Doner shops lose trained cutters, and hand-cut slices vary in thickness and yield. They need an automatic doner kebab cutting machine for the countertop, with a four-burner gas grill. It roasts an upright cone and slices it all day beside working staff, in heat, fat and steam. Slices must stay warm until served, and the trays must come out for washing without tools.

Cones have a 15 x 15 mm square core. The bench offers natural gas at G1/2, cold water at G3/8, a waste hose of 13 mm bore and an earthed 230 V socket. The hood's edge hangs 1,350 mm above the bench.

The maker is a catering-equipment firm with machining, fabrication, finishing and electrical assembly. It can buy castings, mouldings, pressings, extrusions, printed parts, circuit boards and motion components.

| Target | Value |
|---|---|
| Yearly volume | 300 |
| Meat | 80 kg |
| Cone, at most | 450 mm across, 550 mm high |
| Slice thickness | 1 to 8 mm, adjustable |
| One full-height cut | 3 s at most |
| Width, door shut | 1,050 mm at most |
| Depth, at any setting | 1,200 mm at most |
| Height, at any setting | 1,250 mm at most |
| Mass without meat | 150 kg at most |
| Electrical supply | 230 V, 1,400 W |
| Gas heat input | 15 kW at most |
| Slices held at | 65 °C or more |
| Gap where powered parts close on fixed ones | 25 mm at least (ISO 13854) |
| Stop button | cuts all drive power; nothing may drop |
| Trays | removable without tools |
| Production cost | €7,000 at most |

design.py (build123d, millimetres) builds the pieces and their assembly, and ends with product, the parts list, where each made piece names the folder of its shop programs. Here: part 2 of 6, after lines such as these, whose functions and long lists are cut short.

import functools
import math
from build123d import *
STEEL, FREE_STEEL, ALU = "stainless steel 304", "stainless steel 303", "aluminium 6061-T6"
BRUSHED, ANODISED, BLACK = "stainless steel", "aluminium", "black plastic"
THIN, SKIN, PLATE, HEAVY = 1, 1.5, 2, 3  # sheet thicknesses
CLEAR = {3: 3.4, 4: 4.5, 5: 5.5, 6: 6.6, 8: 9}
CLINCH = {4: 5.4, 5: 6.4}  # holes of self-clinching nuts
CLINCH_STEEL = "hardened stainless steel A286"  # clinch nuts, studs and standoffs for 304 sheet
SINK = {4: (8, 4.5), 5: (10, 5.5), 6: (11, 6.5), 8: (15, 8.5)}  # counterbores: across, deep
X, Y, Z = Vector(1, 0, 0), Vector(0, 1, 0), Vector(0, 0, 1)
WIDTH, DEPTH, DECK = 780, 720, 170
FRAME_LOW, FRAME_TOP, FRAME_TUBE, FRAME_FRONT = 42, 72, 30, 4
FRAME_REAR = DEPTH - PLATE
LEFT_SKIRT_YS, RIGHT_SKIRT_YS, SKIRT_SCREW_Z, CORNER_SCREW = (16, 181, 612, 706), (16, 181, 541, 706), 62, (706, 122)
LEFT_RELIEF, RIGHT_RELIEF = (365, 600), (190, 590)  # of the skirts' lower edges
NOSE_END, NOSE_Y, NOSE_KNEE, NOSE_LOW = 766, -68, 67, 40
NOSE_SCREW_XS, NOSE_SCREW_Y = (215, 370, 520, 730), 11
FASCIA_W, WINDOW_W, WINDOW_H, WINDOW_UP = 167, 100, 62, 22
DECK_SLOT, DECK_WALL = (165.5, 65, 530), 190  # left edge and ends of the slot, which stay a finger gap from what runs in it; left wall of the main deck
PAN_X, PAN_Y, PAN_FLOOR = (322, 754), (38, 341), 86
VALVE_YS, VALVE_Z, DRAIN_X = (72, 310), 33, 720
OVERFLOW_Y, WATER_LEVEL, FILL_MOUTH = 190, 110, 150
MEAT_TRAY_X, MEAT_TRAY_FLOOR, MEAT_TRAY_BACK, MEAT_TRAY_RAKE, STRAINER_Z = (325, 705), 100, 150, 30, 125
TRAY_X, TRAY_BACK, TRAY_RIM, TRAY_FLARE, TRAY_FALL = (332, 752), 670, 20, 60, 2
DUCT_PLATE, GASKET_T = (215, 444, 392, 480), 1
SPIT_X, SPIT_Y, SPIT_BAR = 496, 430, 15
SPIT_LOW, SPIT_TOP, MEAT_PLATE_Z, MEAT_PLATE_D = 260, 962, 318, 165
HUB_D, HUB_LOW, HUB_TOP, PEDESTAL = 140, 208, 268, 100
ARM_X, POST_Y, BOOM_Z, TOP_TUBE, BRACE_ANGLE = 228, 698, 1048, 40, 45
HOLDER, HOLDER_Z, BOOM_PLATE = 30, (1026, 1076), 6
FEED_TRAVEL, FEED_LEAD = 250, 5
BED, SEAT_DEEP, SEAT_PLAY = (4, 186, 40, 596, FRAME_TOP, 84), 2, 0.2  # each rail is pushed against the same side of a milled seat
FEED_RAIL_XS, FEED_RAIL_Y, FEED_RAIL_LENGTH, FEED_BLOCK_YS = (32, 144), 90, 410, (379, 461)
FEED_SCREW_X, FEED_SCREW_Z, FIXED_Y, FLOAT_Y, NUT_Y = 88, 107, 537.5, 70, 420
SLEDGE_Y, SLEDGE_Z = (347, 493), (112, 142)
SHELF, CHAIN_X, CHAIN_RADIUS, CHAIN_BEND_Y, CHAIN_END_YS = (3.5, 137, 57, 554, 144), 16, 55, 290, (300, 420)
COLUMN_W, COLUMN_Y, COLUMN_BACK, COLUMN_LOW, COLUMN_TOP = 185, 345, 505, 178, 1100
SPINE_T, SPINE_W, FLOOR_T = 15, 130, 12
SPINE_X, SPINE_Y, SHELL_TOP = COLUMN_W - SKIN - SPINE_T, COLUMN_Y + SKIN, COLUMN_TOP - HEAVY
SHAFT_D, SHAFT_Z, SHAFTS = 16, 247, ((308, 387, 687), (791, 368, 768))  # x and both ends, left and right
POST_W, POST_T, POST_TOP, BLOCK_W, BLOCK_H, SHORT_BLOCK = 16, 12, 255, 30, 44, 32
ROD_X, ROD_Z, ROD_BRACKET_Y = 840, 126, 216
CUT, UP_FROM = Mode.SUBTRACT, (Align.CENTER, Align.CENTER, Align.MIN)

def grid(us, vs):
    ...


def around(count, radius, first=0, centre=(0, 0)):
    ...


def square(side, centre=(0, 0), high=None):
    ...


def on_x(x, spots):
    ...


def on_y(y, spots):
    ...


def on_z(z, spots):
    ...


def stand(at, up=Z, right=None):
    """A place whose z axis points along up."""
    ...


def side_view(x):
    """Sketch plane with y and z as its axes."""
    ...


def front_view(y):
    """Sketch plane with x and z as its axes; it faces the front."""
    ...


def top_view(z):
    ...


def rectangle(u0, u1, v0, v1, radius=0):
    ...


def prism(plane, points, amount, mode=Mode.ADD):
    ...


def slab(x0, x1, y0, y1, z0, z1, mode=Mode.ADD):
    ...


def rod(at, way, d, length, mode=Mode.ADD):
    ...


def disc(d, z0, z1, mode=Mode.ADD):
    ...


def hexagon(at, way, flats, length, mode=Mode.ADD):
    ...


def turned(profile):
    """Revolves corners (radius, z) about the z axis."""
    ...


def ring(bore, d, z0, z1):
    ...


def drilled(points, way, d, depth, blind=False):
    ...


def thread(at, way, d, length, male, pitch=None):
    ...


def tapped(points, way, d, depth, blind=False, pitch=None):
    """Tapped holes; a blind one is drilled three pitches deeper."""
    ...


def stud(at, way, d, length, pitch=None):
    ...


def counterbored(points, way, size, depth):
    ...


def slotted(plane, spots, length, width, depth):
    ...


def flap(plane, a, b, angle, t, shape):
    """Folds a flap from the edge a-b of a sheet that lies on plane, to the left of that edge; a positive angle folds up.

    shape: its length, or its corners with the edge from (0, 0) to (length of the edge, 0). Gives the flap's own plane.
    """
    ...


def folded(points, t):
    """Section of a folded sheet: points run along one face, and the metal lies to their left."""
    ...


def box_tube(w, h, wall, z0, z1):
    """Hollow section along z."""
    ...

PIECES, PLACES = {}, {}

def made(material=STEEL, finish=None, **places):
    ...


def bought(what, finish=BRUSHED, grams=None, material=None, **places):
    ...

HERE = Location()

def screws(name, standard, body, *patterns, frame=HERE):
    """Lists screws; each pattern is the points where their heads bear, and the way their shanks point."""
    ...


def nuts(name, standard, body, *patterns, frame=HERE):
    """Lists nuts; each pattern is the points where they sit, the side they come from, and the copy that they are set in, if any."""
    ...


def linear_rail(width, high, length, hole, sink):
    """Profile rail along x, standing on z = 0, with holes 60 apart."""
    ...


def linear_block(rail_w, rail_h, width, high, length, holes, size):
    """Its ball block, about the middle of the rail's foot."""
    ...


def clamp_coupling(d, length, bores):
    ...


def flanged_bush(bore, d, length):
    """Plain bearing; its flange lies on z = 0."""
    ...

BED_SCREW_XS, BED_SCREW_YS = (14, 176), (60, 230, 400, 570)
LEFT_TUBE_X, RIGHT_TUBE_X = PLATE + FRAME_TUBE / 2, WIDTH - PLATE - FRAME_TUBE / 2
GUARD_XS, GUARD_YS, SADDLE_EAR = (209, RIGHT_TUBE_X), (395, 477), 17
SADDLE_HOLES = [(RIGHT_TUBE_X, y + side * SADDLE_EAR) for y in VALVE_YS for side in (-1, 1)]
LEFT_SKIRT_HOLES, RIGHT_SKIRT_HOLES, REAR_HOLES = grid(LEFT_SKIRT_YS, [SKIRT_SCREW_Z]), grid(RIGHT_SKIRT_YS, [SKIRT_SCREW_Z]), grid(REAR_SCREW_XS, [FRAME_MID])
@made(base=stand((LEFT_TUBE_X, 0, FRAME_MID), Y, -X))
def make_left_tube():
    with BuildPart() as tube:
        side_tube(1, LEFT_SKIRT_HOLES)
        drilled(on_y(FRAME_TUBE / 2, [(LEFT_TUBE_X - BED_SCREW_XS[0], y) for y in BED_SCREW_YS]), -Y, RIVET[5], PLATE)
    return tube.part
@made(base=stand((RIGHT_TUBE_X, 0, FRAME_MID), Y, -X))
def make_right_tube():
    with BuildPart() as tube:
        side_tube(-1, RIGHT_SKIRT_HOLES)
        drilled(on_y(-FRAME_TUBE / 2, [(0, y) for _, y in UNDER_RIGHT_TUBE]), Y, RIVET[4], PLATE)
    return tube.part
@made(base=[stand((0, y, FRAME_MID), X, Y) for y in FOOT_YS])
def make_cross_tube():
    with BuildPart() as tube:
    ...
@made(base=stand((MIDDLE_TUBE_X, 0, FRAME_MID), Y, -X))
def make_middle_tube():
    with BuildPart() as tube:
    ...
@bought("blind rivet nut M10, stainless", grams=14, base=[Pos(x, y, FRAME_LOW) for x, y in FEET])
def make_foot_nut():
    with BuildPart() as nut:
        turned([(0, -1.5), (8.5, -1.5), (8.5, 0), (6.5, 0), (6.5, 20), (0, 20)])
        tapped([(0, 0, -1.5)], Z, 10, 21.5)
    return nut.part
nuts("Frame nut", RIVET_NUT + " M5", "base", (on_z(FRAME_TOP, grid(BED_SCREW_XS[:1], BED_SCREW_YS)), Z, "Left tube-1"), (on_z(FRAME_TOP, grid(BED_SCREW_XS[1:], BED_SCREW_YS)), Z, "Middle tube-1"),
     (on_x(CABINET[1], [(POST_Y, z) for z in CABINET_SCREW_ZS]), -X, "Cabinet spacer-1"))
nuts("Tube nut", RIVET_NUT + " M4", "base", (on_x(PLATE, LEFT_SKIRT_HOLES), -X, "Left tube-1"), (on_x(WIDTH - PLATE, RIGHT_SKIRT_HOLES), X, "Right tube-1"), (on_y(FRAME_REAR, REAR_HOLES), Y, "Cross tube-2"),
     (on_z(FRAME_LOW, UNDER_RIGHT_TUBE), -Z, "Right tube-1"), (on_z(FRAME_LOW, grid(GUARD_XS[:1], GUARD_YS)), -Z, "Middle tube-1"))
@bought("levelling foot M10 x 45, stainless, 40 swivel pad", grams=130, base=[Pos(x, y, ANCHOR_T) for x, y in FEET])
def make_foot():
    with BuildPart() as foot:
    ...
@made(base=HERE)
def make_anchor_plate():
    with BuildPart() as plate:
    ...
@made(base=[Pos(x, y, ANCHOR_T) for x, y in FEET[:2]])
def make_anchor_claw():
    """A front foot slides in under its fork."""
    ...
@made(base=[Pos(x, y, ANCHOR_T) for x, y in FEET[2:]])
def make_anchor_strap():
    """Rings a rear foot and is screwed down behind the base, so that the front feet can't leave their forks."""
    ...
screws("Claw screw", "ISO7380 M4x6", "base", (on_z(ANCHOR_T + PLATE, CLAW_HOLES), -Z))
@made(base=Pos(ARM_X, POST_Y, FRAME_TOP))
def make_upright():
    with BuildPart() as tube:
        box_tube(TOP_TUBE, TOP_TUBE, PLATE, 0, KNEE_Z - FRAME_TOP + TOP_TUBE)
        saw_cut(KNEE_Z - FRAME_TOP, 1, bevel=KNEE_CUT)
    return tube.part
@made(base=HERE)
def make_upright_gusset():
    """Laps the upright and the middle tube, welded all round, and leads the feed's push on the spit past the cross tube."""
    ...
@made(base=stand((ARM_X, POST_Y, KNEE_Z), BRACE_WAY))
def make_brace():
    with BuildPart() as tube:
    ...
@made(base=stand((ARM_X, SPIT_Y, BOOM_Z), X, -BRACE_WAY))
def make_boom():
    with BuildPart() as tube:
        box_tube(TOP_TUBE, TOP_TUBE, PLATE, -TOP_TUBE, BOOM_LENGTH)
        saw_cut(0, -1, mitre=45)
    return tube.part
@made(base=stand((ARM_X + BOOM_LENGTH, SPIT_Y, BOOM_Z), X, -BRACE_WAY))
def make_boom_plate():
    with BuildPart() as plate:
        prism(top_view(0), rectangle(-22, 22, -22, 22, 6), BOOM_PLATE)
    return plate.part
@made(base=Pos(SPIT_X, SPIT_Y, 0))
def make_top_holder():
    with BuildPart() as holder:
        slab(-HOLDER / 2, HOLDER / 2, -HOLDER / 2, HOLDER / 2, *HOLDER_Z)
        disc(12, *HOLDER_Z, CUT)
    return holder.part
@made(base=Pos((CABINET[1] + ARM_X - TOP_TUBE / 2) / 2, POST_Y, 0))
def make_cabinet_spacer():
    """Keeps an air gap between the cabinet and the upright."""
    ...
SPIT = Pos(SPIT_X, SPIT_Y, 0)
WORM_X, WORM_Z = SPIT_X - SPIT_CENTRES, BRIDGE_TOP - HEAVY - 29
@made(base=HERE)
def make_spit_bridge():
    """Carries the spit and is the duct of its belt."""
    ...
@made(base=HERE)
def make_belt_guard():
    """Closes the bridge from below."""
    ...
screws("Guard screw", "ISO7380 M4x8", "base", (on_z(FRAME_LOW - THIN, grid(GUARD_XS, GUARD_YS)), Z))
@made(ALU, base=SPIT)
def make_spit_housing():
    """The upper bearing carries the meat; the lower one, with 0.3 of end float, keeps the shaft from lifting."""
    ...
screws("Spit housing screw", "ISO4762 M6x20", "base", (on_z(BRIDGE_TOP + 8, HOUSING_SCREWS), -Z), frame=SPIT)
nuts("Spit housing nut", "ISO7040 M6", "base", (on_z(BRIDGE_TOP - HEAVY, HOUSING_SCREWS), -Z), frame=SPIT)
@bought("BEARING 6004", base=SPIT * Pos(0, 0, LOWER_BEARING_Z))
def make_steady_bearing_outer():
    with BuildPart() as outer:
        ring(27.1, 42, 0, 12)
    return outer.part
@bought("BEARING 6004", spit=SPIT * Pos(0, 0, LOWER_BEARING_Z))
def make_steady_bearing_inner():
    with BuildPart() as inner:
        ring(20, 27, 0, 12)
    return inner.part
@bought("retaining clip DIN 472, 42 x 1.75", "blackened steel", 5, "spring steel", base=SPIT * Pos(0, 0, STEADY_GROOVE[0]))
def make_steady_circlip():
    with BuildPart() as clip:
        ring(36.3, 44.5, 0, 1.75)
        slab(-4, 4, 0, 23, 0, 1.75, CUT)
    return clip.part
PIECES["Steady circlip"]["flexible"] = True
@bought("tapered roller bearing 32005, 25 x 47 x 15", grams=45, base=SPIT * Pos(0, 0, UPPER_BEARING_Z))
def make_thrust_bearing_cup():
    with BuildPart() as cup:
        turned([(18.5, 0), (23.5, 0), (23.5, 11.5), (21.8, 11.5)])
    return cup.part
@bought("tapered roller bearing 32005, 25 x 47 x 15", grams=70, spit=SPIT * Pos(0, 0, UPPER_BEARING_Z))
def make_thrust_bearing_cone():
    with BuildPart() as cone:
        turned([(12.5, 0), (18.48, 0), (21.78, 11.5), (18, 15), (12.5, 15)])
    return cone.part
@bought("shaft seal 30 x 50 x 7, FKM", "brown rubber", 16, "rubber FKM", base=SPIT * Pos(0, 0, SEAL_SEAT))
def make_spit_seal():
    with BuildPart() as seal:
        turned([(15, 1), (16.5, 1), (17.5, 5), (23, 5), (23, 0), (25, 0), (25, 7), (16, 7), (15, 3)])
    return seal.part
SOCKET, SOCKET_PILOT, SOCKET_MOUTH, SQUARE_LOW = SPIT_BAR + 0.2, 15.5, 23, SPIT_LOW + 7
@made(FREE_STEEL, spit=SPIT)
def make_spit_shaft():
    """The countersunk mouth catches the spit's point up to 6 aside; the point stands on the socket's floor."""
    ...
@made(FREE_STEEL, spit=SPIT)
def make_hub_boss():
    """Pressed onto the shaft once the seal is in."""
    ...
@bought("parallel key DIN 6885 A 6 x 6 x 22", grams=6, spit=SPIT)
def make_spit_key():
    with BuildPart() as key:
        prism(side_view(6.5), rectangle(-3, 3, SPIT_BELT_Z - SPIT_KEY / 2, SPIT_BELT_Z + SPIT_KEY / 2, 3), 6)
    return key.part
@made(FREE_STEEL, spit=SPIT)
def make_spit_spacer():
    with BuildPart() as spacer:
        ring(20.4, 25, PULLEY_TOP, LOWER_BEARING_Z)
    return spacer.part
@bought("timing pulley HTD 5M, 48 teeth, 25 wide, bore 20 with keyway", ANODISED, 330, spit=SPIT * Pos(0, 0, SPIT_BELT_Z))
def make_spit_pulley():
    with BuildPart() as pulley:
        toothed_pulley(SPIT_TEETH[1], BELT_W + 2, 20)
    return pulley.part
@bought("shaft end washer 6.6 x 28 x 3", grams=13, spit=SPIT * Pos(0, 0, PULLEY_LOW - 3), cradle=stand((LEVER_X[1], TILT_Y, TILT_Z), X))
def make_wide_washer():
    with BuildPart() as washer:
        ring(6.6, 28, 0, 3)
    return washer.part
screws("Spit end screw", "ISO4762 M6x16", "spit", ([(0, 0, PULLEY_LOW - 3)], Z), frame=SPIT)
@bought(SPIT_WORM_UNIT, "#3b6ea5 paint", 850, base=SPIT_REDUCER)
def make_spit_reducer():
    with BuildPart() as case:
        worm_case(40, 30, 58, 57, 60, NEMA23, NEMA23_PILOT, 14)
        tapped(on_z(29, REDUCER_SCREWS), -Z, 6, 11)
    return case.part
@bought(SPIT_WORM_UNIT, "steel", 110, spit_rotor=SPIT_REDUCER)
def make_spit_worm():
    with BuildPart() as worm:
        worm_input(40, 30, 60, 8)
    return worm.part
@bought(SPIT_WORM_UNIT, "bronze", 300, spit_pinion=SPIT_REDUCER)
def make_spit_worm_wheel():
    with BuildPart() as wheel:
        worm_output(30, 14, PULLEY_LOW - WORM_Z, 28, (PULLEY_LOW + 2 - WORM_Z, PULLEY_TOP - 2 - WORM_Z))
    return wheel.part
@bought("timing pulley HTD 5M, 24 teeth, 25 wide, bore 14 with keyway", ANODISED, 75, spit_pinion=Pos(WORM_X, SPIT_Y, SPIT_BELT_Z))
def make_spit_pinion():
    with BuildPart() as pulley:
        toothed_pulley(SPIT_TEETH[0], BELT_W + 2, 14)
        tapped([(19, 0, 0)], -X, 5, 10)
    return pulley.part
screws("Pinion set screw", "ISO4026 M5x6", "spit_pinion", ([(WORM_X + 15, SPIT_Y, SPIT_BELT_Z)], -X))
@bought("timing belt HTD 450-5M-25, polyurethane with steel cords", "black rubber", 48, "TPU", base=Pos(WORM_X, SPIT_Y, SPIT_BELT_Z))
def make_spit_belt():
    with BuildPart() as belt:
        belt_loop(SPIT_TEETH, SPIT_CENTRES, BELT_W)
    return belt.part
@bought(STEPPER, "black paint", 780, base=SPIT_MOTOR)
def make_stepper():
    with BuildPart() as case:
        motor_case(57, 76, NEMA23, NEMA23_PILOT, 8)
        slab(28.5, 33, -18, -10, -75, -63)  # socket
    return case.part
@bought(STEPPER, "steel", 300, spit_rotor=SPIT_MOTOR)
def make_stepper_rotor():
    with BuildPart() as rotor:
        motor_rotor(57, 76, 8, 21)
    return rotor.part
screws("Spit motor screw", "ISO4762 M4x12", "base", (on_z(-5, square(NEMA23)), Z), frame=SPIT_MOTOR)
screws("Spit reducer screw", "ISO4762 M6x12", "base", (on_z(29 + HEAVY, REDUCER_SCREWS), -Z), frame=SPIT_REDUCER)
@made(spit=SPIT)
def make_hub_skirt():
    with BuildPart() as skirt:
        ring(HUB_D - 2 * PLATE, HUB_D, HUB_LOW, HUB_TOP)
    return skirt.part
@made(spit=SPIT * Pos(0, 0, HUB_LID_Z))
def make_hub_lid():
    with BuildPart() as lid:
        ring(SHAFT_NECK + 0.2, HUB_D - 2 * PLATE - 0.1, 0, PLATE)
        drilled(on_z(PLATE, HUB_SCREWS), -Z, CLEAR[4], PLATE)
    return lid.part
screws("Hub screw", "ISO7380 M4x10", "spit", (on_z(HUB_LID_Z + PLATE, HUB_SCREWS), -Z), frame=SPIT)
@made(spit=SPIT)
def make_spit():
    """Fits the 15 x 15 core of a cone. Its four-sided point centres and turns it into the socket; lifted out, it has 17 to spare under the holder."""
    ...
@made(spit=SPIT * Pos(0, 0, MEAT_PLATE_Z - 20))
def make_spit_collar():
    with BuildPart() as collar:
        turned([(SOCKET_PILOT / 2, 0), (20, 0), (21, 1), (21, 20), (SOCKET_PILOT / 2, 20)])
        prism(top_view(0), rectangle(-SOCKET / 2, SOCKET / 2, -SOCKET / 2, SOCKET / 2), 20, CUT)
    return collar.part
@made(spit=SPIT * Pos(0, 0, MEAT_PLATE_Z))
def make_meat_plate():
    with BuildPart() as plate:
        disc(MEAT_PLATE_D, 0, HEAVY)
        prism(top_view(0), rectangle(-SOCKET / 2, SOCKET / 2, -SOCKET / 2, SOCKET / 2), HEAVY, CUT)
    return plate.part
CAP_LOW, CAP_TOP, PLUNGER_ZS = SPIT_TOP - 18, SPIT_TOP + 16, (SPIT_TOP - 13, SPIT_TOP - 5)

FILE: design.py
@made(FREE_STEEL, spit=SPIT)
def make_spit_cap():
    """Pulls off by hand, to put a cone on the spit."""
    with BuildPart() as cap:
        turned([(SOCKET_PILOT / 2, CAP_LOW), (12.5, CAP_LOW), (13, CAP_LOW + 0.5), (13, CAP_TOP - 0.5), (12.5, CAP_TOP), (7, CAP_TOP), (7, SPIT_TOP + 4), (SOCKET_PILOT / 2, SPIT_TOP + 4)])
        prism(top_view(CAP_LOW), rectangle(-SOCKET / 2, SOCKET / 2, -SOCKET / 2, SOCKET / 2), SPIT_TOP - CAP_LOW, CUT)
        drilled(on_x(13, [(0, z) for z in PLUNGER_ZS]), -X, 4, 6)
    return cap.part


@bought("press-in spring plunger 4 x 5.5, stainless", grams=0.4, material=STEEL, spit=[SPIT * stand((SPIT_BAR / 2, 0, z), X) for z in PLUNGER_ZS])
def make_cap_plunger():
    with BuildPart() as plunger:
        turned([(0, 0), (1, 0), (2.01, 0.6), (2.01, 5.8), (0, 5.8)])
    return plunger.part


@bought("flanged plain bearing 12 x 14 x 10, food-grade PEEK", "beige plastic", 1, spit=SPIT * Pos(0, 0, CAP_TOP))
def make_cap_bush():
    with BuildPart() as bush:
        flanged_bush(12, 14, 10)
    return bush.part


@made(FREE_STEEL, base=SPIT * Pos(0, 0, HOLDER_Z[1]))
def make_top_pin():
    """Drops through the holder into the spit's cap, and is lifted out to load a cone."""
    tip = CAP_TOP - 14 - HOLDER_Z[1]
    with BuildPart() as pin:
        turned([(0, tip), (3, tip), (5.96, tip + 5), (5.96, 0), (12, 0), (12, 11), (11, 12), (0, 12)])
    return pin.part


# ---------------------------------------------------------------- skins of the base

UNDER_DECK = DECK - PLATE
NOSE_HOLES, LEFT_NOSE_HOLES = [(x, NOSE_SCREW_Y) for x in NOSE_SCREW_XS], [(178, NOSE_SCREW_Y)]
DUCT_HOLES = grid((DUCT_PLATE[0] + 12, WORM_X - 50, DUCT_PLATE[1] - 10), (DUCT_PLATE[2] + 9, DUCT_PLATE[3] - 9))
LEFT_POSTS, RIGHT_POSTS = ([(x, front - POST_T / 2), (x, rear + POST_T / 2)] for x, front, rear in SHAFTS)
RAIL_PLATE_HOLES = [(y, 152) for y in (388, 510, 646, 706)]
ROD_BRACKET_HOLES = [(ROD_BRACKET_Y + 26, z) for z in (ROD_Z - 24, ROD_Z + 14)]
CABINET_FLOOR_HOLES, CABINET_WAY = [(30, 560), (30, 690)], (110, 600)
WALL_WAY, LOW_WAY, SKIRT_WAY, DECK_EARTH_AT = (545, 130), (620, 84), (560, 102), (580, 100)
STRIP = (DECK_WALL - 3, DECK_WALL, DECK_SLOT[1] + 1, DECK_SLOT[2] - 1, 140, 198)
SKIRT_HIGH = DECK - 2 * PLATE - FRAME_LOW


def skirt_edge(front, rear):
    """Lower edge of a side skirt, from its relief to its front end."""
    return [(rear, SKIRT_HIGH), (rear - 10, SKIRT_HIGH - 9), (front + 10, SKIRT_HIGH - 9), (front, SKIRT_HIGH), (0, SKIRT_HIGH)]


@made(base=HERE)
def make_main_deck():
    left, right, top = DECK_WALL + 2 * PLATE, WIDTH - 2 * PLATE, top_view(UNDER_DECK)
    post_x, post_y = ARM_X + TOP_TUBE / 2 + 4, POST_Y - TOP_TUBE / 2 - 4
    with BuildPart() as deck:
        prism(top, [(left, 0), (right, 0), (right, DEPTH), (post_x, DEPTH), (post_x, post_y, 3), (left, post_y)], PLATE)
        side = flap(top, (right, 2 * PLATE + 0.5), (right, DEPTH), -90, PLATE,
                    [(0, 0), (DEPTH - 4.5, 0), (DEPTH - 4, 4), (DEPTH - 4, SKIRT_HIGH), *skirt_edge(*RIGHT_RELIEF)])
        flap(side, (DEPTH - 4, 4), (DEPTH - 4, SKIRT_HIGH), -90, PLATE, WIDTH - NOSE_END - 2 * PLATE + 2)
        flap(top, (left, post_y), (left, 28), -90, PLATE, DECK - 2 * PLATE - FRAME_TOP)
        prism(top, rectangle(PAN_X[0] - 0.1, PAN_X[1] + 0.1, PAN_Y[0] - 0.1, PAN_Y[1] + 0.1), PLATE, CUT)
        prism(top, rectangle(WORM_X - 38, WORM_X + 38, SPIT_Y - 30, SPIT_Y + 30, 6), PLATE, CUT)  # reaches the reducer's screws
        drilled([(SPIT_X, SPIT_Y, DECK)], -Z, 91, PLATE)
        drilled(on_z(DECK, NOSE_HOLES), -Z, CLEAR[4], PLATE)
        drilled(on_z(DECK, LEFT_POSTS), -Z, CLEAR[6], PLATE)
        drilled(on_z(DECK, DUCT_HOLES), -Z, CLINCH[4], PLATE)
        drilled(on_x(WIDTH, RIGHT_SKIRT_HOLES), -X, CLEAR[4], PLATE)
        drilled(on_x(WIDTH, RAIL_PLATE_HOLES + ROD_BRACKET_HOLES), -X, CLINCH[5], PLATE)
        drilled(on_x(WIDTH, [SKIRT_WAY]), -X, 14, PLATE)
        for spot, d in ((WALL_WAY, 30), (LOW_WAY, 14), (DECK_EARTH_AT, 4)):
            drilled(on_x(DECK_WALL, [spot]), X, d, PLATE)
    return deck.part


@made(base=HERE)
def make_left_deck():
    """Slides out to the left, from under the cabinet and past its cables, to open the feed axis."""
    x, y = CABINET_WAY
    (slot, front, rear), top, edge = DECK_SLOT, top_view(UNDER_DECK), DECK_WALL - 0.5
    with BuildPart() as deck:
        prism(top, [(2 * PLATE, 0), (edge, 0), (edge, front), (slot, front, 3), (slot, rear, 3), (edge, rear), (edge, DEPTH), (2 * PLATE, DEPTH)], PLATE)
        flap(top, (2 * PLATE, DEPTH), (2 * PLATE, 0), -90, PLATE, [(0, 0), (DEPTH, 0), (DEPTH, SKIRT_HIGH), *skirt_edge(*LEFT_RELIEF)])
        drilled(on_x(0, LEFT_SKIRT_HOLES + [CORNER_SCREW]), X, CLEAR[4], PLATE)
        drilled(on_z(DECK, LEFT_NOSE_HOLES), -Z, CLEAR[4], PLATE)
        drilled(on_z(DECK, CABINET_FLOOR_HOLES), -Z, CLINCH[4], PLATE)
        prism(top, [(x - 37, y - 37, 37), (edge, y - 37), (edge, y + 37), (x - 37, y + 37, 37)], PLATE, CUT)
    return deck.part


GUIDE_NECK = (SPINE_X - 1, COLUMN_W - 0.5, SPINE_Y + SPINE_W + 0.5, COLUMN_BACK - 3)  # of the cable guide, behind the spine


@bought("self-adhesive strip brush, black nylon, 48 high, 475 long", BLACK, 45, "PA6", base=HERE)
def make_slot_brush():
    """Shuts the column's slot from end to end. Its bristles part only round the spine and the cable guide, and close again behind them."""
    back, (y0, y1) = STRIP[0] - 48, (DECK_SLOT[1] - 5, DECK_SLOT[2] + 5)
    parted = [(STRIP[0], SPINE_Y - 2), (GUIDE_NECK[0] - 0.1, SPINE_Y - 0.1), (GUIDE_NECK[0] - 0.1, GUIDE_NECK[3] + 0.1), (STRIP[0], GUIDE_NECK[3] + 2)]
    with BuildPart() as brush:
        prism(top_view(UNDER_DECK - 2), [(back, y0), (STRIP[0], y0), *parted, (STRIP[0], y1), (back, y1)], 1.2)
        slab(back, back + 8, y0, y1, UNDER_DECK - 2.5, UNDER_DECK)
    return brush.part


PIECES["Slot brush"]["flexible"] = True
GAS_INLET = (290, 110)
GAS_INLET_HOLES = [(GAS_INLET[0], GAS_INLET[1] + rise) for rise in (-21, 21)]
nuts("Skirt nut", "CLINCH M5", "base", (on_x(WIDTH - PLATE, RAIL_PLATE_HOLES + ROD_BRACKET_HOLES), -X, "Main deck-1"))
nuts("Duct nut", "CLINCH M4", "base", (on_z(UNDER_DECK, DUCT_HOLES), -Z, "Main deck-1"))
nuts("Deck nut", "CLINCH M4", "base", (on_z(UNDER_DECK, CABINET_FLOOR_HOLES), -Z, "Left deck-1"))
nuts("Nose nut", "CLINCH M4", "base", (on_z(UNDER_DECK - PLATE, LEFT_NOSE_HOLES + NOSE_HOLES), -Z, "Nose-1"))
nuts("Panel nut", "CLINCH M4", "base", (on_y(FRAME_REAR, GAS_INLET_HOLES), -Y, "Rear panel-1"), (on_x(2 * PLATE, [CORNER_SCREW]), X, "Rear panel-1"))
screws("Right skirt screw", "ISO7380 M4x10", "base", (on_x(WIDTH, RIGHT_SKIRT_HOLES), -X))
screws("Left skirt screw", "ISO7380 M4x10", "base", (on_x(0, LEFT_SKIRT_HOLES), X))
screws("Corner screw", "ISO7380 M4x6", "base", (on_x(0, [CORNER_SCREW]), X))
screws("Nose screw", "ISO7380 M4x8", "base", (on_z(DECK, LEFT_NOSE_HOLES + NOSE_HOLES), -Z))
screws("Rear panel screw", "ISO7380 M4x10", "base", (on_y(DEPTH, REAR_HOLES), -Y))


@made(base=HERE)
def make_rear_panel():
    """Its tab takes the corner screw of the left skirt."""
    face, z = front_view(DEPTH), CORNER_SCREW[1]
    with BuildPart() as panel:
        prism(face, rectangle(PLATE, WIDTH - PLATE, FRAME_LOW, UNDER_DECK, 2.5), PLATE)
        prism(face, rectangle(0, 5 * PLATE, z - 19, z + 19), PLATE, CUT)
        prism(face, rectangle(3 * PLATE, 5 * PLATE, z - 16, z + 16), PLATE)
        flap(face, (3 * PLATE, z + 16), (3 * PLATE, z - 16), 90, PLATE, 20)
        drilled(on_x(PLATE, [CORNER_SCREW]), X, CLINCH[4], PLATE)
        drilled(on_y(DEPTH, REAR_HOLES), -Y, CLEAR[4], PLATE)
        drilled(on_y(DEPTH, GAS_INLET_HOLES), -Y, CLINCH[4], PLATE)
        slotted(face, grid((60, 130), (100, 114, 128, 142)), 50, 5, PLATE)
    return panel.part


@made(base=SPIT)
def make_pedestal():
    with BuildPart() as tube:
        box_tube(PEDESTAL, PEDESTAL, PLATE, DECK, HUB_LOW - 2)
    return tube.part


def duct_sheet(z, t):
    with BuildPart() as plate:
        prism(top_view(z), rectangle(*DUCT_PLATE, 3), t)
        drilled(on_z(z, DUCT_HOLES), Z, CLEAR[4], t)
    return plate.part


@made("silicone", "black rubber", base=HERE)
def make_duct_gasket():
    return duct_sheet(DECK, GASKET_T)


DUCT_PLATE_Z = DECK + 0.8 * GASKET_T


@made(base=HERE)
def make_duct_plate():
    return duct_sheet(DUCT_PLATE_Z, SKIN)


screws("Duct screw", "ISO7380 M4x8", "base", (on_z(DUCT_PLATE_Z + SKIN, DUCT_HOLES), -Z))


@made("rubber NBR", "black rubber", base=HERE)
def make_deck_strip():
    """Keeps fat out of the column's slot."""
    with BuildPart() as strip:
        prism(side_view(STRIP[0]), rectangle(*STRIP[2:], 4), STRIP[1] - STRIP[0])
    return strip.part


NOSE_TOP = Vector(-1.5, UNDER_DECK)
NOSE_PROFILE = [(24, UNDER_DECK), (NOSE_TOP.X, NOSE_TOP.Y), (NOSE_Y, NOSE_KNEE), (NOSE_Y, NOSE_LOW), (8, NOSE_LOW)]
SLOPE_UP = Vector(0, NOSE_TOP.X - NOSE_Y, NOSE_TOP.Y - NOSE_KNEE).normalized()
SLOPE = Plane((0, NOSE_Y, NOSE_KNEE), x_dir=X, z_dir=X.cross(SLOPE_UP))  # v runs up the slope, and it faces the operator
SCREEN = (FASCIA_W / 2, WINDOW_UP + WINDOW_H / 2)
SCREEN_STUDS = square(WINDOW_W + 22, SCREEN, WINDOW_H - 12)
REMOTE_AT, REMOTE_SWITCH_AT = (FASCIA_W / 2, 52), (112, 52)


def screen_openings(over):
    """Window of the screen and holes of the remote's receiver and its switch, in a sheet whose face stands over the nose's."""
    u, v = SCREEN
    prism(SLOPE.offset(over), rectangle(u - WINDOW_W / 2, u + WINDOW_W / 2, v - WINDOW_H / 2, v + WINDOW_H / 2, 6), -PLATE, CUT)
    slotted(front_view(NOSE_Y - over), [REMOTE_AT], 26, 8, -PLATE)
    drilled(on_y(NOSE_Y - over, [REMOTE_SWITCH_AT]), Y, 7.2, PLATE)


@made(base=HERE)
def make_nose():
    with BuildPart() as nose:
        prism(side_view(PLATE), folded(NOSE_PROFILE, PLATE), NOSE_END - 2 * PLATE)
        slab(0, 5, 0, 24, UNDER_DECK - PLATE, UNDER_DECK, CUT)  # clears the bend of the left deck
        drilled(on_z(UNDER_DECK, LEFT_NOSE_HOLES + NOSE_HOLES), -Z, CLINCH[4], PLATE)
        screen_openings(0)
        drilled([SLOPE.from_local_coords(p) for p in SCREEN_STUDS], -SLOPE.z_dir, 3, PLATE)
    return nose.part


@made(base=[side_view(x).location for x in (0, NOSE_END - PLATE)])
def make_nose_cheek():
    with BuildPart() as cheek:
        prism(top_view(0), [(0, NOSE_LOW), (0, UNDER_DECK), (NOSE_TOP.X - 0.5, UNDER_DECK - 0.8), (NOSE_Y, NOSE_KNEE, 4), (NOSE_Y, NOSE_LOW, 4)], PLATE)
    return cheek.part


@made(finish="#d5d8dc paint", base=HERE)
def make_fascia():
    top = SLOPE.from_local_coords((0, 119))
    with BuildPart() as fascia:
        prism(side_view(0), folded([(NOSE_Y, NOSE_LOW - 2), (NOSE_Y, NOSE_KNEE), (top.Y, top.Z)], PLATE), FASCIA_W)
        screen_openings(PLATE)
    return fascia.part


@bought("touch panel 4.3 inch, 24 V 3 W, RS-485", "#70767d plastic", 240, base=SLOPE.location * Pos(*SCREEN, 0))
def make_touch_screen():
    with BuildPart() as screen:
        prism(top_view(-PLATE), rectangle(0.3 - WINDOW_W / 2, WINDOW_W / 2 - 0.3, 0.3 - WINDOW_H / 2, WINDOW_H / 2 - 0.3, 6), 3.2)
        slab(-66, 66, -35, 35, -PLATE - 3, -PLATE)
        slab(-52, 52, -30, 33, -26, -PLATE - 3)
        slab(-56, 56, -8, 8, -20, -10)  # a socket at each side
        drilled(on_z(-PLATE, square(WINDOW_W + 22, high=WINDOW_H - 12)), -Z, CLEAR[3], 3)
    return screen.part


@bought("STUD M3x10", material=CLINCH_STEEL, base=[stand(SLOPE.from_local_coords(p), -SLOPE.z_dir) for p in SCREEN_STUDS])
def make_screen_stud():
    with BuildPart() as pin:
        disc(3, 0, 10)
    return pin.part


nuts("Screen nut", "ISO4032 M3", "base", (on_z(-PLATE - 3, SCREEN_STUDS), -Z), frame=SLOPE.location)


@bought("infrared remote receiver 38 kHz, 5 V, with filter window", "#6d1418 plastic", 6, base=stand((REMOTE_AT[0], NOSE_Y + PLATE, REMOTE_AT[1]), -Y))
def make_remote_receiver():
    with BuildPart() as receiver:
        prism(top_view(0), rectangle(-12.8, 12.8, -3.8, 3.8, 3.8), 2 * PLATE)
        slab(-16, 16, -7, 7, -12, 0)
    return receiver.part


@bought("latching push switch, 24 V, M7x0.75 bush", "chrome", 4, base=stand((REMOTE_SWITCH_AT[0], NOSE_Y + PLATE, REMOTE_SWITCH_AT[1]), -Y))
def make_remote_switch():
    with BuildPart() as switch:
        disc(10, -14, 0)
        stud((0, 0, 0), Z, 7, 6.5, 0.75)
        disc(4.4, 6.5, 9)
    return switch.part


@bought("panel nut M7x0.75", "chrome", 0.5, base=stand((REMOTE_SWITCH_AT[0], NOSE_Y - PLATE, REMOTE_SWITCH_AT[1]), -Y))
def make_remote_nut():
    with BuildPart() as nut:
        hexagon((0, 0, 0), Z, 9, 2)
        tapped([(0, 0, 0)], Z, 7, 2, pitch=0.75)
    return nut.part


# ---------------------------------------------------------------- pan, trays and water

DRAIN_AT, FILL_AT, OVERFLOW_AT = ((DRAIN_X, y) for y in (*VALVE_YS, OVERFLOW_Y))
G38, G38_PITCH, NIPPLE = 16.66, 1.337, 70  # G3/8
PAN_PORT, PAN_INSIDE = 11, PAN_FLOOR + THIN
PAN_PROFILE = [(PAN_Y[0], DECK), (PAN_Y[0], PAN_FLOOR), (PAN_Y[1], PAN_FLOOR), (PAN_Y[1], DECK)]


@made(base=HERE)
def make_water_pan():
    """The water bath. Its two ends are welded on, and its top edge is welded flush into the deck, all with unbroken seams."""
    with BuildPart() as pan:
        prism(side_view(PAN_X[0] + THIN), folded(PAN_PROFILE, THIN), PAN_X[1] - PAN_X[0] - 2 * THIN)
        drilled(on_z(PAN_FLOOR, (DRAIN_AT, FILL_AT, OVERFLOW_AT)), Z, PAN_PORT, THIN)
    return pan.part


@made(base=[side_view(x).location for x in (PAN_X[0], PAN_X[1] - THIN)])
def make_pan_end():
    with BuildPart() as end:
        prism(top_view(0), [(y, z, 2 * THIN if z == PAN_FLOOR else 0) for y, z in PAN_PROFILE], THIN)
    return end.part


def standpipe(mouth):
    with BuildPart() as pipe:
        ring(PAN_PORT, PAN_PORT + 2 * SKIN, 0, mouth - PAN_INSIDE)
    return pipe.part


@made(base=Pos(*OVERFLOW_AT, PAN_INSIDE))
def make_overflow_pipe():
    return standpipe(WATER_LEVEL)


@made(base=Pos(*FILL_AT, PAN_INSIDE))
def make_fill_pipe():
    """Ends 40 above the overflow, so that the bath can't be drawn back into the mains."""
    return standpipe(FILL_MOUTH)


@bought("silicone heating mat 230 V 600 W with thermostat and thermal fuse, self-adhesive, on a lead with sealed coupler", "#b5482a rubber", 320, "silicone", base=Pos(500, 190, PAN_FLOOR))
def make_pan_heater():
    with BuildPart() as mat:
        prism(top_view(-2), rectangle(-170, 170, -125, 125, 10), 2)
        slab(-135, -100, 70, 95, -10, -2)
    return mat.part


@bought("weld-on tank elbow G3/8, stainless", grams=90, material=STEEL, base=[Pos(*DRAIN_AT, PAN_FLOOR), Pos(*FILL_AT, PAN_FLOOR), Pos(*OVERFLOW_AT, PAN_FLOOR) * Rot(0, 0, 180)])
def make_pan_elbow():
    """Lies wholly under the floor, which drains dry."""
    drop = VALVE_Z - PAN_FLOOR
    with BuildPart() as elbow:
        disc(24, drop - 11.2, -SKIN)
        disc(30, -SKIN, 0)
        rod((0, 0, drop), X, 22, 26)
        disc(PAN_PORT, drop - 7, 0, CUT)
        rod((0, 0, drop), X, 10, 26, CUT)
        tapped([(26, 0, drop)], -X, G38, 12, pitch=G38_PITCH)
    return elbow.part


OVERFLOW_TAIL = stand((DRAIN_X - 26, OVERFLOW_Y, VALVE_Z), -X)


@bought("hose tail G3/8 x 13, stainless", grams=32, base=OVERFLOW_TAIL)
def make_overflow_tail():
    """For the kitchen's waste hose."""
    with BuildPart() as tail:
        hexagon((0, 0, 0), Z, 19, 6)
        turned([(0, 6), (6.5, 6), (6.5, 26), (7.2, 26), (6.2, 34), (0, 34)])
        stud((0, 0, 0), -Z, G38, 9, G38_PITCH)
        disc(10, -9, 34, CUT)
    return tail.part


@bought("check valve insert 11 with 2 l/min flow regulator, EN 13959", "white plastic", 2, "acetal (POM)", base=stand((DRAIN_X + NIPPLE - 2, FILL_AT[1], VALVE_Z), X))
def make_fill_insert():
    """Lets in no more than the overflow takes with 20 of head."""
    with BuildPart() as insert:
        ring(8.5, PAN_PORT + 0.04, 0, 18)
    return insert.part


@bought("barrel nipple G3/8 x 70, stainless", grams=55, base=[stand((DRAIN_X + 16, y, VALVE_Z), X) for y in VALVE_YS])
def make_pan_nipple():
    with BuildPart() as nipple:
        disc(G38, 0, NIPPLE)
        thread((0, 0, 0), Z, G38, 11, True, G38_PITCH)
        thread((0, 0, NIPPLE), -Z, G38, 11, True, G38_PITCH)
        disc(PAN_PORT, 0, NIPPLE, CUT)
    return nipple.part


@bought("pipe saddle 17, stainless", grams=11, base=[Pos(RIGHT_TUBE_X, y, VALVE_Z) for y in VALVE_YS])
def make_pipe_saddle():
    """Takes a knock on the valve off the floor of the pan."""
    top, r, t, ear = FRAME_LOW - VALVE_Z, 8.4, 1.2, SADDLE_EAR + 7
    with BuildPart() as saddle:
        prism(side_view(-7.5), [(-ear, top), (-ear, top - t), (-r - t, top - t), (-r - t, -r - t, r + t), (r + t, -r - t, r + t), (r + t, top - t), (ear, top - t), (ear, top)], 15)
        prism(side_view(-7.5), [(-r, top), (-r, -r, r), (r, -r, r), (r, top)], 15, CUT)
        drilled(on_z(top, [(0, -SADDLE_EAR), (0, SADDLE_EAR)]), -Z, CLEAR[4], t)
    return saddle.part


screws("Saddle screw", "ISO7380 M4x8", "base", (on_z(FRAME_LOW - 1.2, SADDLE_HOLES), Z))
VALVES, VALVE_UNIT = [Pos(DRAIN_X + NIPPLE + 6, y, VALVE_Z) for y in VALVE_YS], "mini valve G3/8 with hose union, plated brass"


@bought(VALVE_UNIT, "nickel", 105, base=VALVES)
def make_water_valve():
    with BuildPart() as valve:
        hexagon((0, 0, 0), X, 22, 10)
        rod((10, 0, 0), X, 21, 30)
        hexagon((18, 0, 0), X, 22, 16)
        rod((40, 0, 0), X, 16, 5)
        rod((45, 0, 0), X, 19, 11)
        rod((30, 0, 0), Z, 10, 14)
        rod((0, 0, 0), X, 10, 56, CUT)
        rod((30, 0, -7.52), Z, 14.04, 15.04, CUT)
        rod((30, 0, 0), Z, 6.04, 14, CUT)
        tapped([(0, 0, 0)], X, G38, 12, pitch=G38_PITCH)
    return valve.part


def valve_handle():
    with BuildPart() as handle:
        rod((30, 0, -7.5), Z, 14, 15)
        rod((30, -8, 0), Y, 9, 16, CUT)
        rod((30, 0, 7), Z, 6, 8)
        rod((30, 0, 14.1), Z, 14, 8)
        prism(side_view(26.5), [(-20, 20, 2), (7, 16), (7, 31, 3), (-20, 30, 3)], 7)
    return handle.part


@bought(VALVE_UNIT, "#d0201c plastic", 12, drain=VALVES[0])
def make_drain_handle():
    return valve_handle()


@bought(VALVE_UNIT, "#2a55b8 plastic", 12, fill=VALVES[1])
def make_fill_handle():
    return valve_handle()


MEAT_TRAY_Y, MEAT_TRAY_WAY = (PAN_Y[0] + 3, PAN_Y[1] - 1.5), Z.rotate(Axis.X, MEAT_TRAY_RAKE)


def raked(z):
    """Where the front wall of the meat tray stands at this height."""
    return MEAT_TRAY_Y[0] + (UNDER_DECK - z) * math.tan(math.radians(MEAT_TRAY_RAKE)), z


@made(base=HERE)
def make_meat_tray():
    """Stands in the bath and keeps the slices warm and dry. It lifts out along its raked front, from under the lips of the drip trays."""
    (x0, x1), rear = MEAT_TRAY_X, MEAT_TRAY_Y[1]
    with BuildPart() as tray:
        prism(side_view(x0), folded([raked(UNDER_DECK), raked(MEAT_TRAY_FLOOR), (rear, MEAT_TRAY_FLOOR), (rear, MEAT_TRAY_BACK)], THIN), x1 - x0)
    return tray.part


@made(base=[side_view(x).location for x in (MEAT_TRAY_X[0] - THIN, MEAT_TRAY_X[1])])
def make_meat_tray_side():
    """Welded on with an unbroken seam; it has two feet and a grip."""
    rear, toe, arch = MEAT_TRAY_Y[1], raked(PAN_INSIDE)[0], MEAT_TRAY_FLOOR - 3
    with BuildPart() as side:
        prism(top_view(0), [(*raked(UNDER_DECK), 1), (toe, PAN_INSIDE, 3), (toe + 30, PAN_INSIDE, 3), (toe + 40, arch, 3), (rear - 40, arch, 3), (rear - 30, PAN_INSIDE, 3), (rear, PAN_INSIDE, 3),
                            (rear, MEAT_TRAY_BACK), (rear - 40, UNDER_DECK, 10)], THIN)
        slotted(top_view(0), [(sum(MEAT_TRAY_Y) / 2, UNDER_DECK - 17)], 80, 20, THIN)
    return side.part


@made(base=Pos(sum(MEAT_TRAY_X) / 2, 0, STRAINER_Z))
def make_strainer():
    """The slices lie on it, over 2.3 litres of room for fat."""
    h, front, rear, face = (MEAT_TRAY_X[1] - MEAT_TRAY_X[0]) / 2 - 3, raked(STRAINER_Z)[0] + 2, MEAT_TRAY_Y[1] - 2, top_view(0)
    leg = STRAINER_Z - MEAT_TRAY_FLOOR - 2 * THIN
    with BuildPart() as strainer:
        prism(face, rectangle(-h, h, front, rear, 2), THIN)
        flap(face, (h, front + 18), (h, rear - 3), -90, THIN, leg)
        flap(face, (-h, rear - 3), (-h, front + 18), -90, THIN, leg)
        slotted(face, grid((-145, -95, -45, 45, 95, 145), range(88, 320, 25)), 40, 4, THIN)
        drilled(on_z(0, [(0, 175), (0, 225)]), Z, 25, THIN)  # for two fingers
    return strainer.part


FUNNEL, FUNNEL_LIP = (PAN_X[0] - 15, PAN_X[1] + 13, PAN_Y[0] - 17, PAN_Y[1] + 15), 10

@made(base=HERE)
def make_funnel():
    """Lies on the deck and leads the slices into the meat tray, in which three lips locate it. It is open toward the drip trays."""
    (x0, x1, y0, y1), top = FUNNEL, top_view(DECK)
    wide, deep = x1 - x0 - 4, y1 - y0 - 4
    left, right, front, corner = MEAT_TRAY_X[0] - 0.5, MEAT_TRAY_X[1] + 0.5, raked(DECK - FUNNEL_LIP)[0] + THIN, y1 - 28
    with BuildPart() as funnel:
        prism(top, [(x0, y0), (x1, y0), (x1, y1), (right + 26, y1), (right, corner), (right, front), (left, front), (left, y1), (x0, y1)], THIN)
        flap(top, (x0 + 2, y0), (x1 - 2, y0), 36, THIN, [(0, 0), (wide, 0), (wide + 84, 38, 2), (wide + 20, 49, 300), (110, 49, 900), (-18, 33, 2)])
        flap(top, (x1, y0 + 2), (x1, y1 - 2), 40, THIN, [(0, 0), (deep, 0), (deep + 26, 28, 2), (8, 28, 8)])
        flap(top, (x0, y1 - 2), (x0, y0 + 2), 15, THIN, [(0, 0), (deep, 0), (deep, 106, 30), (-34, 106, 5)])
        start = front + FUNNEL_LIP + 3
        for a, b in (((right, corner), (right, start)), ((right - 2, front), (left + 2, front)), ((left, start), (left, MEAT_TRAY_Y[1]))):
            flap(top, a, b, -90, THIN, FUNNEL_LIP - THIN)
    return funnel.part


TRAY_PIVOT_Y, TRAY_KERB, TRAY_LIP, TRAY_FOOT_D, TRAY_FEET = 220, 8, 11, 6, (5, 15)
TRAYS = Pos(0, TRAY_PIVOT_Y, DECK) * Rot(TRAY_FALL, 0, 0) * Pos(0, -TRAY_PIVOT_Y, 0)
NOTCH_X, NOTCH_Y = ((centre - PEDESTAL / 2 - gap, centre + PEDESTAL / 2 + gap) for centre, gap in ((SPIT_X, 2), (SPIT_Y, 3)))


def tray_half(*corners):
    """Each corner of the floor (x, y, kind) names what is folded from the edge that follows it: a flared rim, an upright kerb, a drip lip or nothing."""
    face, spots, kinds = top_view(0), [Vector(x, y) for x, y, _ in corners], [kind for *_, kind in corners]
    ways = [(b - a).normalized() for a, b in zip(spots, spots[1:] + spots[:1])]
    reach = TRAY_RIM * math.cos(math.radians(TRAY_FLARE))
    mitres = [reach * math.tan(math.radians(ways[k - 1].get_angle(ways[k])) / 2) + 0.4 if kinds[k - 1] == kinds[k] else 0 for k in range(len(spots))]
    with BuildPart() as tray:
        prism(face, [(p.X, p.Y) for p in spots], THIN)
        for k, kind in enumerate(kinds):
            after = (k + 1) % len(spots)
            a, b = spots[k] + ways[k] * 0.3, spots[after] - ways[k] * 0.3
            if kind == "kerb":
                a, b = a + ways[k] * THIN, b - ways[k] * THIN
            long = (b - a).length
            if kind:
                rim = [(0, 0), (long, 0), (long + mitres[k], TRAY_RIM), (-mitres[after], TRAY_RIM)]
                angle, shape = {"rim": (TRAY_FLARE, rim), "kerb": (90, TRAY_KERB - 2 * THIN), "lip": (-45, TRAY_LIP)}[kind]
                flap(face, (a.X, a.Y), (b.X, b.Y), angle, THIN, shape)
    return tray.part


@made(base=TRAYS)
def make_drip_tray():
    """The right half. Both halves fall toward the front and drain into the meat tray, and their corners are welded. This one draws straight out to the front."""
    (left, right), front = (x + 2 * THIN + 0.5 for x in NOTCH_X), PAN_Y[1]
    return tray_half((left, front, "lip"), (MEAT_TRAY_X[1] - 9, front, "rim"), (TRAY_X[1], 405, "rim"), (TRAY_X[1], 490, "rim"), (652, TRAY_BACK, "rim"), (right, TRAY_BACK, "kerb"),
                     (right, NOTCH_Y[0], ""), (left, NOTCH_Y[0], "kerb"))


@made(base=TRAYS)
def make_left_drip_tray():
    """Is pushed back clear of the pedestal, and then follows the right half."""
    (left, right), front = (x - 2 * THIN for x in NOTCH_X), PAN_Y[1]
    return tray_half((TRAY_X[0], front, "lip"), (left, front, "kerb"), (left, NOTCH_Y[1], ""), (right, NOTCH_Y[1], "kerb"), (right, TRAY_BACK, "rim"), (372, TRAY_BACK, "rim"), (TRAY_X[0], 560, "rim"))


@made(base=TRAYS)
def make_tray_kerb():
    """Leads the fat round the back of the pedestal."""
    with BuildPart() as kerb:
        prism(front_view(NOTCH_Y[1]), rectangle(NOTCH_X[0] - 2 * THIN + 0.2, NOTCH_X[1], 0, TRAY_KERB), THIN)
    return kerb.part


SIDE_TRAY, SIDE_TRAY_FEET, POST_GAP = (222, 323, 357, 580), grid((232, 310), (365, 565)), 2.5


def side_tray_plan():
    """Its outline, with a notch for the grill's front left post that is open to the right."""
    (x0, x1, y0, y1), (post_x, post_y) = SIDE_TRAY, LEFT_POSTS[0]
    left, front, rear = post_x - POST_W / 2 - POST_GAP, post_y - POST_T / 2 - POST_GAP, post_y + POST_T / 2 + POST_GAP
    return [(x0, y1), (x0, y0), (x1, y0), (x1, front), (left, front), (left, rear), (x1, rear), (x1, y1)]


@made(base=Pos(0, 0, DECK + TRAY_FEET[0]))
def make_side_tray():
    """Catches the fat of a full cone beside the left half, under whose rim it reaches. It slides out to the left, and then lifts out to the front."""
    with BuildPart() as tray:
        prism(top_view(0), [(x, y, 2 * THIN) for x, y in side_tray_plan()], THIN)
    return tray.part


@made(base=Pos(0, 0, DECK + TRAY_FEET[0]))
def make_side_tray_rim():
    """Bent from one strip, whose ends are welded together."""
    middle, rear = sum(SIDE_TRAY[:2]) / 2, SIDE_TRAY[3]
    with BuildPart() as rim:
        prism(top_view(THIN), folded([(middle, rear), *side_tray_plan(), (middle + 0.2, rear)], THIN), TRAY_KERB)
    return rim.part


def under_trays(high, xs):
    return [TRAYS * Pos(x, TRAY_PIVOT_Y + high / math.tan(math.radians(TRAY_FALL)) + TRAY_FOOT_D / 2, -high) for x in xs]


def tray_foot(high):
    with BuildPart() as pin:
        disc(TRAY_FOOT_D, 0, high)
    return pin.part


@bought("weld pin 6 x 5, stainless", grams=1.1, material=STEEL, base=under_trays(TRAY_FEET[0], (465, 700, 345, 420)) + [Pos(x, y, DECK) for x, y in SIDE_TRAY_FEET])
def make_short_tray_foot():
    return tray_foot(TRAY_FEET[0])


@bought("weld pin 6 x 15, stainless", grams=3.4, material=STEEL, base=under_trays(TRAY_FEET[1], (565, 645, 395, 530)))
def make_long_tray_foot():
    return tray_foot(TRAY_FEET[1])


# ---------------------------------------------------------------- feed axis

BED_TOP, BED_SEAT = BED[5], BED[5] - SEAT_DEEP
BED_SEATS = [(FEED_RAIL_XS[0], 20), (FEED_SCREW_X, 60), (FEED_RAIL_XS[1], 20)]  # middle and width of the rails and the bearing blocks
SHELF_HOLES = grid((50, 126), (SHELF[2] - 9, SHELF[3] + 9))
CHAIN_END_HOLES = [(21, 8), (21, 20)]
FIXED_END_HOLES, MOVING_END_HOLES = ([(CHAIN_X + 2 * CHAIN_RADIUS * k + u, y + v) for u, v in CHAIN_END_HOLES] for k, y in enumerate(CHAIN_END_YS))
FEED_RAIL_HOLES = grid(FEED_RAIL_XS, range(FEED_RAIL_Y + 20, FEED_RAIL_Y + FEED_RAIL_LENGTH, 60))
SUPPORT_HOLES = grid((FEED_SCREW_X - 23, FEED_SCREW_X + 23), (FLOAT_Y, FIXED_Y - 6.5, FIXED_Y + 6.5))
END_STOP_W, END_STOP_T, END_STOP_H, END_STOP_PITCH = 40, 25, 50, 30  # the blocks that carry the buffers of feed and stroke
BUFFER_D, BUFFER_H, BUFFER_RISE = 20, 10, 39
END_STOP_HOLES = [(side * END_STOP_PITCH / 2, -BUFFER_H - END_STOP_T / 2) for side in (-1, 1)]
FEED_STOPS = [stand((FEED_RAIL_XS[0], y, BED_TOP), Z, right) for y, right in ((SLEDGE_Y[0] - FEED_TRAVEL, X), (SLEDGE_Y[1], -X))]  # under the buffer's face; y points to the carriage
FEED_SWITCHES = [(FEED_RAIL_XS[1] + 29.5, y) for y in (FEED_RAIL_Y + 20, FEED_RAIL_Y + FEED_RAIL_LENGTH - 20)]  # the blocks pass them 1.5 away, before the buffers
MOTOR_PLATE_HOLES = [(FEED_SCREW_X + u, FRAME_TOP + 5) for u in (-36, 36)]
FEED_BLOCK_HOLES = [p for centre in grid(FEED_RAIL_XS, FEED_BLOCK_YS) for p in square(32, centre, 36)]
NUT_HOUSING_HOLES, NUT_FLANGE_HOLES = square(40, (FEED_SCREW_X, NUT_Y), 24), around(2, 19) + around(4, 19, 45)
SLEDGE_MID = sum(SLEDGE_Z) / 2
SPINE_HOLES, SPINE_DOWELS = [(y, SLEDGE_MID) for y in (379, 420, 461)], [(y, SLEDGE_MID - 8) for y in (369, 471)]  # the dowels take the moment of the feed force on the head
SLEDGE_GROOVE = (FEED_SCREW_X - 28, FEED_SCREW_X + 28, FEED_SCREW_Z + 20)
FEED_AXIS = stand((FEED_SCREW_X, 0, FEED_SCREW_Z), Y, -X)  # z is the machine's y, y is up


def stop_holes(stops):
    return [(at * Pos(*spot)).position for at in stops for spot in END_STOP_HOLES]


@made(ALU, base=HERE)
def make_bed():
    with BuildPart() as bed:
        slab(*BED)
        for x, wide in BED_SEATS:
            slab(x - wide / 2, x + wide / 2 + SEAT_PLAY, *BED[2:4], BED_SEAT, BED_TOP, CUT)
        counterbored(on_z(BED_TOP, grid(BED_SCREW_XS, BED_SCREW_YS)), -Z, 5, BED_TOP - FRAME_TOP)
        tapped(on_z(BED_SEAT, FEED_RAIL_HOLES + SUPPORT_HOLES), -Z, 5, BED_SEAT - FRAME_TOP)
        tapped(stop_holes(FEED_STOPS), -Z, 5, BED_TOP - FRAME_TOP)
        tapped(on_z(BED_TOP, FEED_SWITCHES), -Z, 3, BED_TOP - FRAME_TOP)
        tapped(on_z(BED_TOP, SHELF_HOLES), -Z, 4, BED_TOP - FRAME_TOP)
        tapped(on_y(BED[3], MOTOR_PLATE_HOLES), -Y, 4, 12, True)
    return bed.part


screws("Bed screw", "ISO4762 M5x16", "base", (on_z(BED_TOP - SINK[5][1], grid(BED_SCREW_XS, BED_SCREW_YS)), -Z))
FEED_GUIDE, STROKE_GUIDE = "linear guide HGR20 x 410 with two HGH20CA blocks", "linear guide HGR15 x 760 with two HGH15CA blocks"


@bought(FEED_GUIDE, "steel", 900, base=[stand((x, FEED_RAIL_Y, BED_SEAT), Z, Y) for x in FEED_RAIL_XS])
def make_feed_rail():
    with BuildPart() as rail:
        linear_rail(20, 17.5, FEED_RAIL_LENGTH, 6, (9.5, 8.5))
    return rail.part


@bought(FEED_GUIDE, "steel", 300, column=[stand((x, y, BED_SEAT), Z, Y) for x, y in grid(FEED_RAIL_XS, FEED_BLOCK_YS)])
def make_feed_block():
    with BuildPart() as block:
        linear_block(20, 17.5, 44, 30, 78, (36, 32), 5)
    return block.part


screws("Feed rail screw", "ISO4762 M5x18", "base", (on_z(BED_SEAT + 9, FEED_RAIL_HOLES), -Z))
BALL_SCREW = "ball screw SFU1605 x 516 with flanged nut, ends for BK12 and BF12"


@bought(BALL_SCREW, "steel", 700, feed_screw=FEED_AXIS)
def make_ball_screw():
    with BuildPart() as screw:
        turned([(0, 62), (5, 62), (5, 82), (8, 82), (8, 520), (6, 520), (6, 562), (5, 562), (5, 578), (0, 578)])
        thread((0, 0, 562), -Z, 12, 14, True, 1)
    return screw.part


@bought(BALL_SCREW, "steel", 190, column=FEED_AXIS * Pos(0, 0, NUT_Y + 20))
def make_ball_nut():
    with BuildPart() as nut:
        turned([(8.02, -32), (14, -32), (14, 0), (24, 0), (24, 10), (8.02, 10)])
        slab(-24, 24, 19.5, 24, 0, 10, CUT)
        slab(-24, 24, -24, -19.5, 0, 10, CUT)
        drilled(on_z(10, NUT_FLANGE_HOLES), -Z, CLEAR[5], 10)
    return nut.part


@bought("nut housing DSG16H", ANODISED, 150, column=FEED_AXIS * Pos(0, 0, NUT_Y))
def make_nut_housing():
    with BuildPart() as housing:
        slab(-26, 26, -20, 20, -20, 20)
        disc(28.04, -20, 20, CUT)
        tapped(on_z(20, NUT_FLANGE_HOLES), -Z, 5, 12)
        tapped(on_y(20, square(40, high=24)), -Y, 5, 12)
    return housing.part


screws("Ball nut screw", "ISO4762 M5x20", "column", (on_z(NUT_Y + 30, NUT_FLANGE_HOLES), -Z), frame=FEED_AXIS)


def support_block(thick, bore, rows):
    prism(top_view(-thick / 2), [(-30, -25), (30, -25), (30, 7.5), (17, 7.5), (17, 18), (-17, 18), (-17, 7.5), (-30, 7.5)], thick)
    disc(bore, -thick / 2, thick / 2, CUT)
    drilled(on_y(7.5, grid((-23, 23), rows)), -Y, CLEAR[5], 32.5)


@bought("fixed bearing block BK12 with lock nut", "blackened steel", 350, base=FEED_AXIS * Pos(0, 0, FIXED_Y))
def make_fixed_block():
    with BuildPart() as block:
        support_block(25, 19.04, (-6.5, 6.5))
        disc(22.04, -8.02, 8.02, CUT)
    return block.part


@bought("fixed bearing block BK12 with lock nut", "steel", 50, feed_screw=FEED_AXIS * Pos(0, 0, FIXED_Y))
def make_fixed_block_rings():
    with BuildPart() as rings:
        turned([(6, -17.5), (9.5, -17.5), (9.5, -8), (11, -8), (11, 8), (9.5, 8), (9.5, 24), (6, 24)])
        thread((0, 0, 24), -Z, 12, 10, False, 1)
    return rings.part


@bought("floating bearing block BF12", "blackened steel", 280, base=FEED_AXIS * Pos(0, 0, FLOAT_Y))
def make_floating_block():
    with BuildPart() as block:
        support_block(20, 15.04, (0,))
    return block.part


@bought("floating bearing block BF12", "steel", 8, feed_screw=FEED_AXIS * Pos(0, 0, FLOAT_Y))
def make_floating_block_ring():
    with BuildPart() as inner:
        ring(10, 15, -4, 12)
    return inner.part


screws("Support screw", "ISO4762 M5x40", "base", (on_z(BED_SEAT + 32.5, SUPPORT_HOLES), -Z))


@bought("clamp coupling 25 x 30, bores 10 and 8", ANODISED, 32, feed_screw=FEED_AXIS * Pos(0, 0, 564))
def make_feed_coupling():
    with BuildPart() as coupling:
        clamp_coupling(25, 30, (10, 8))
    return coupling.part
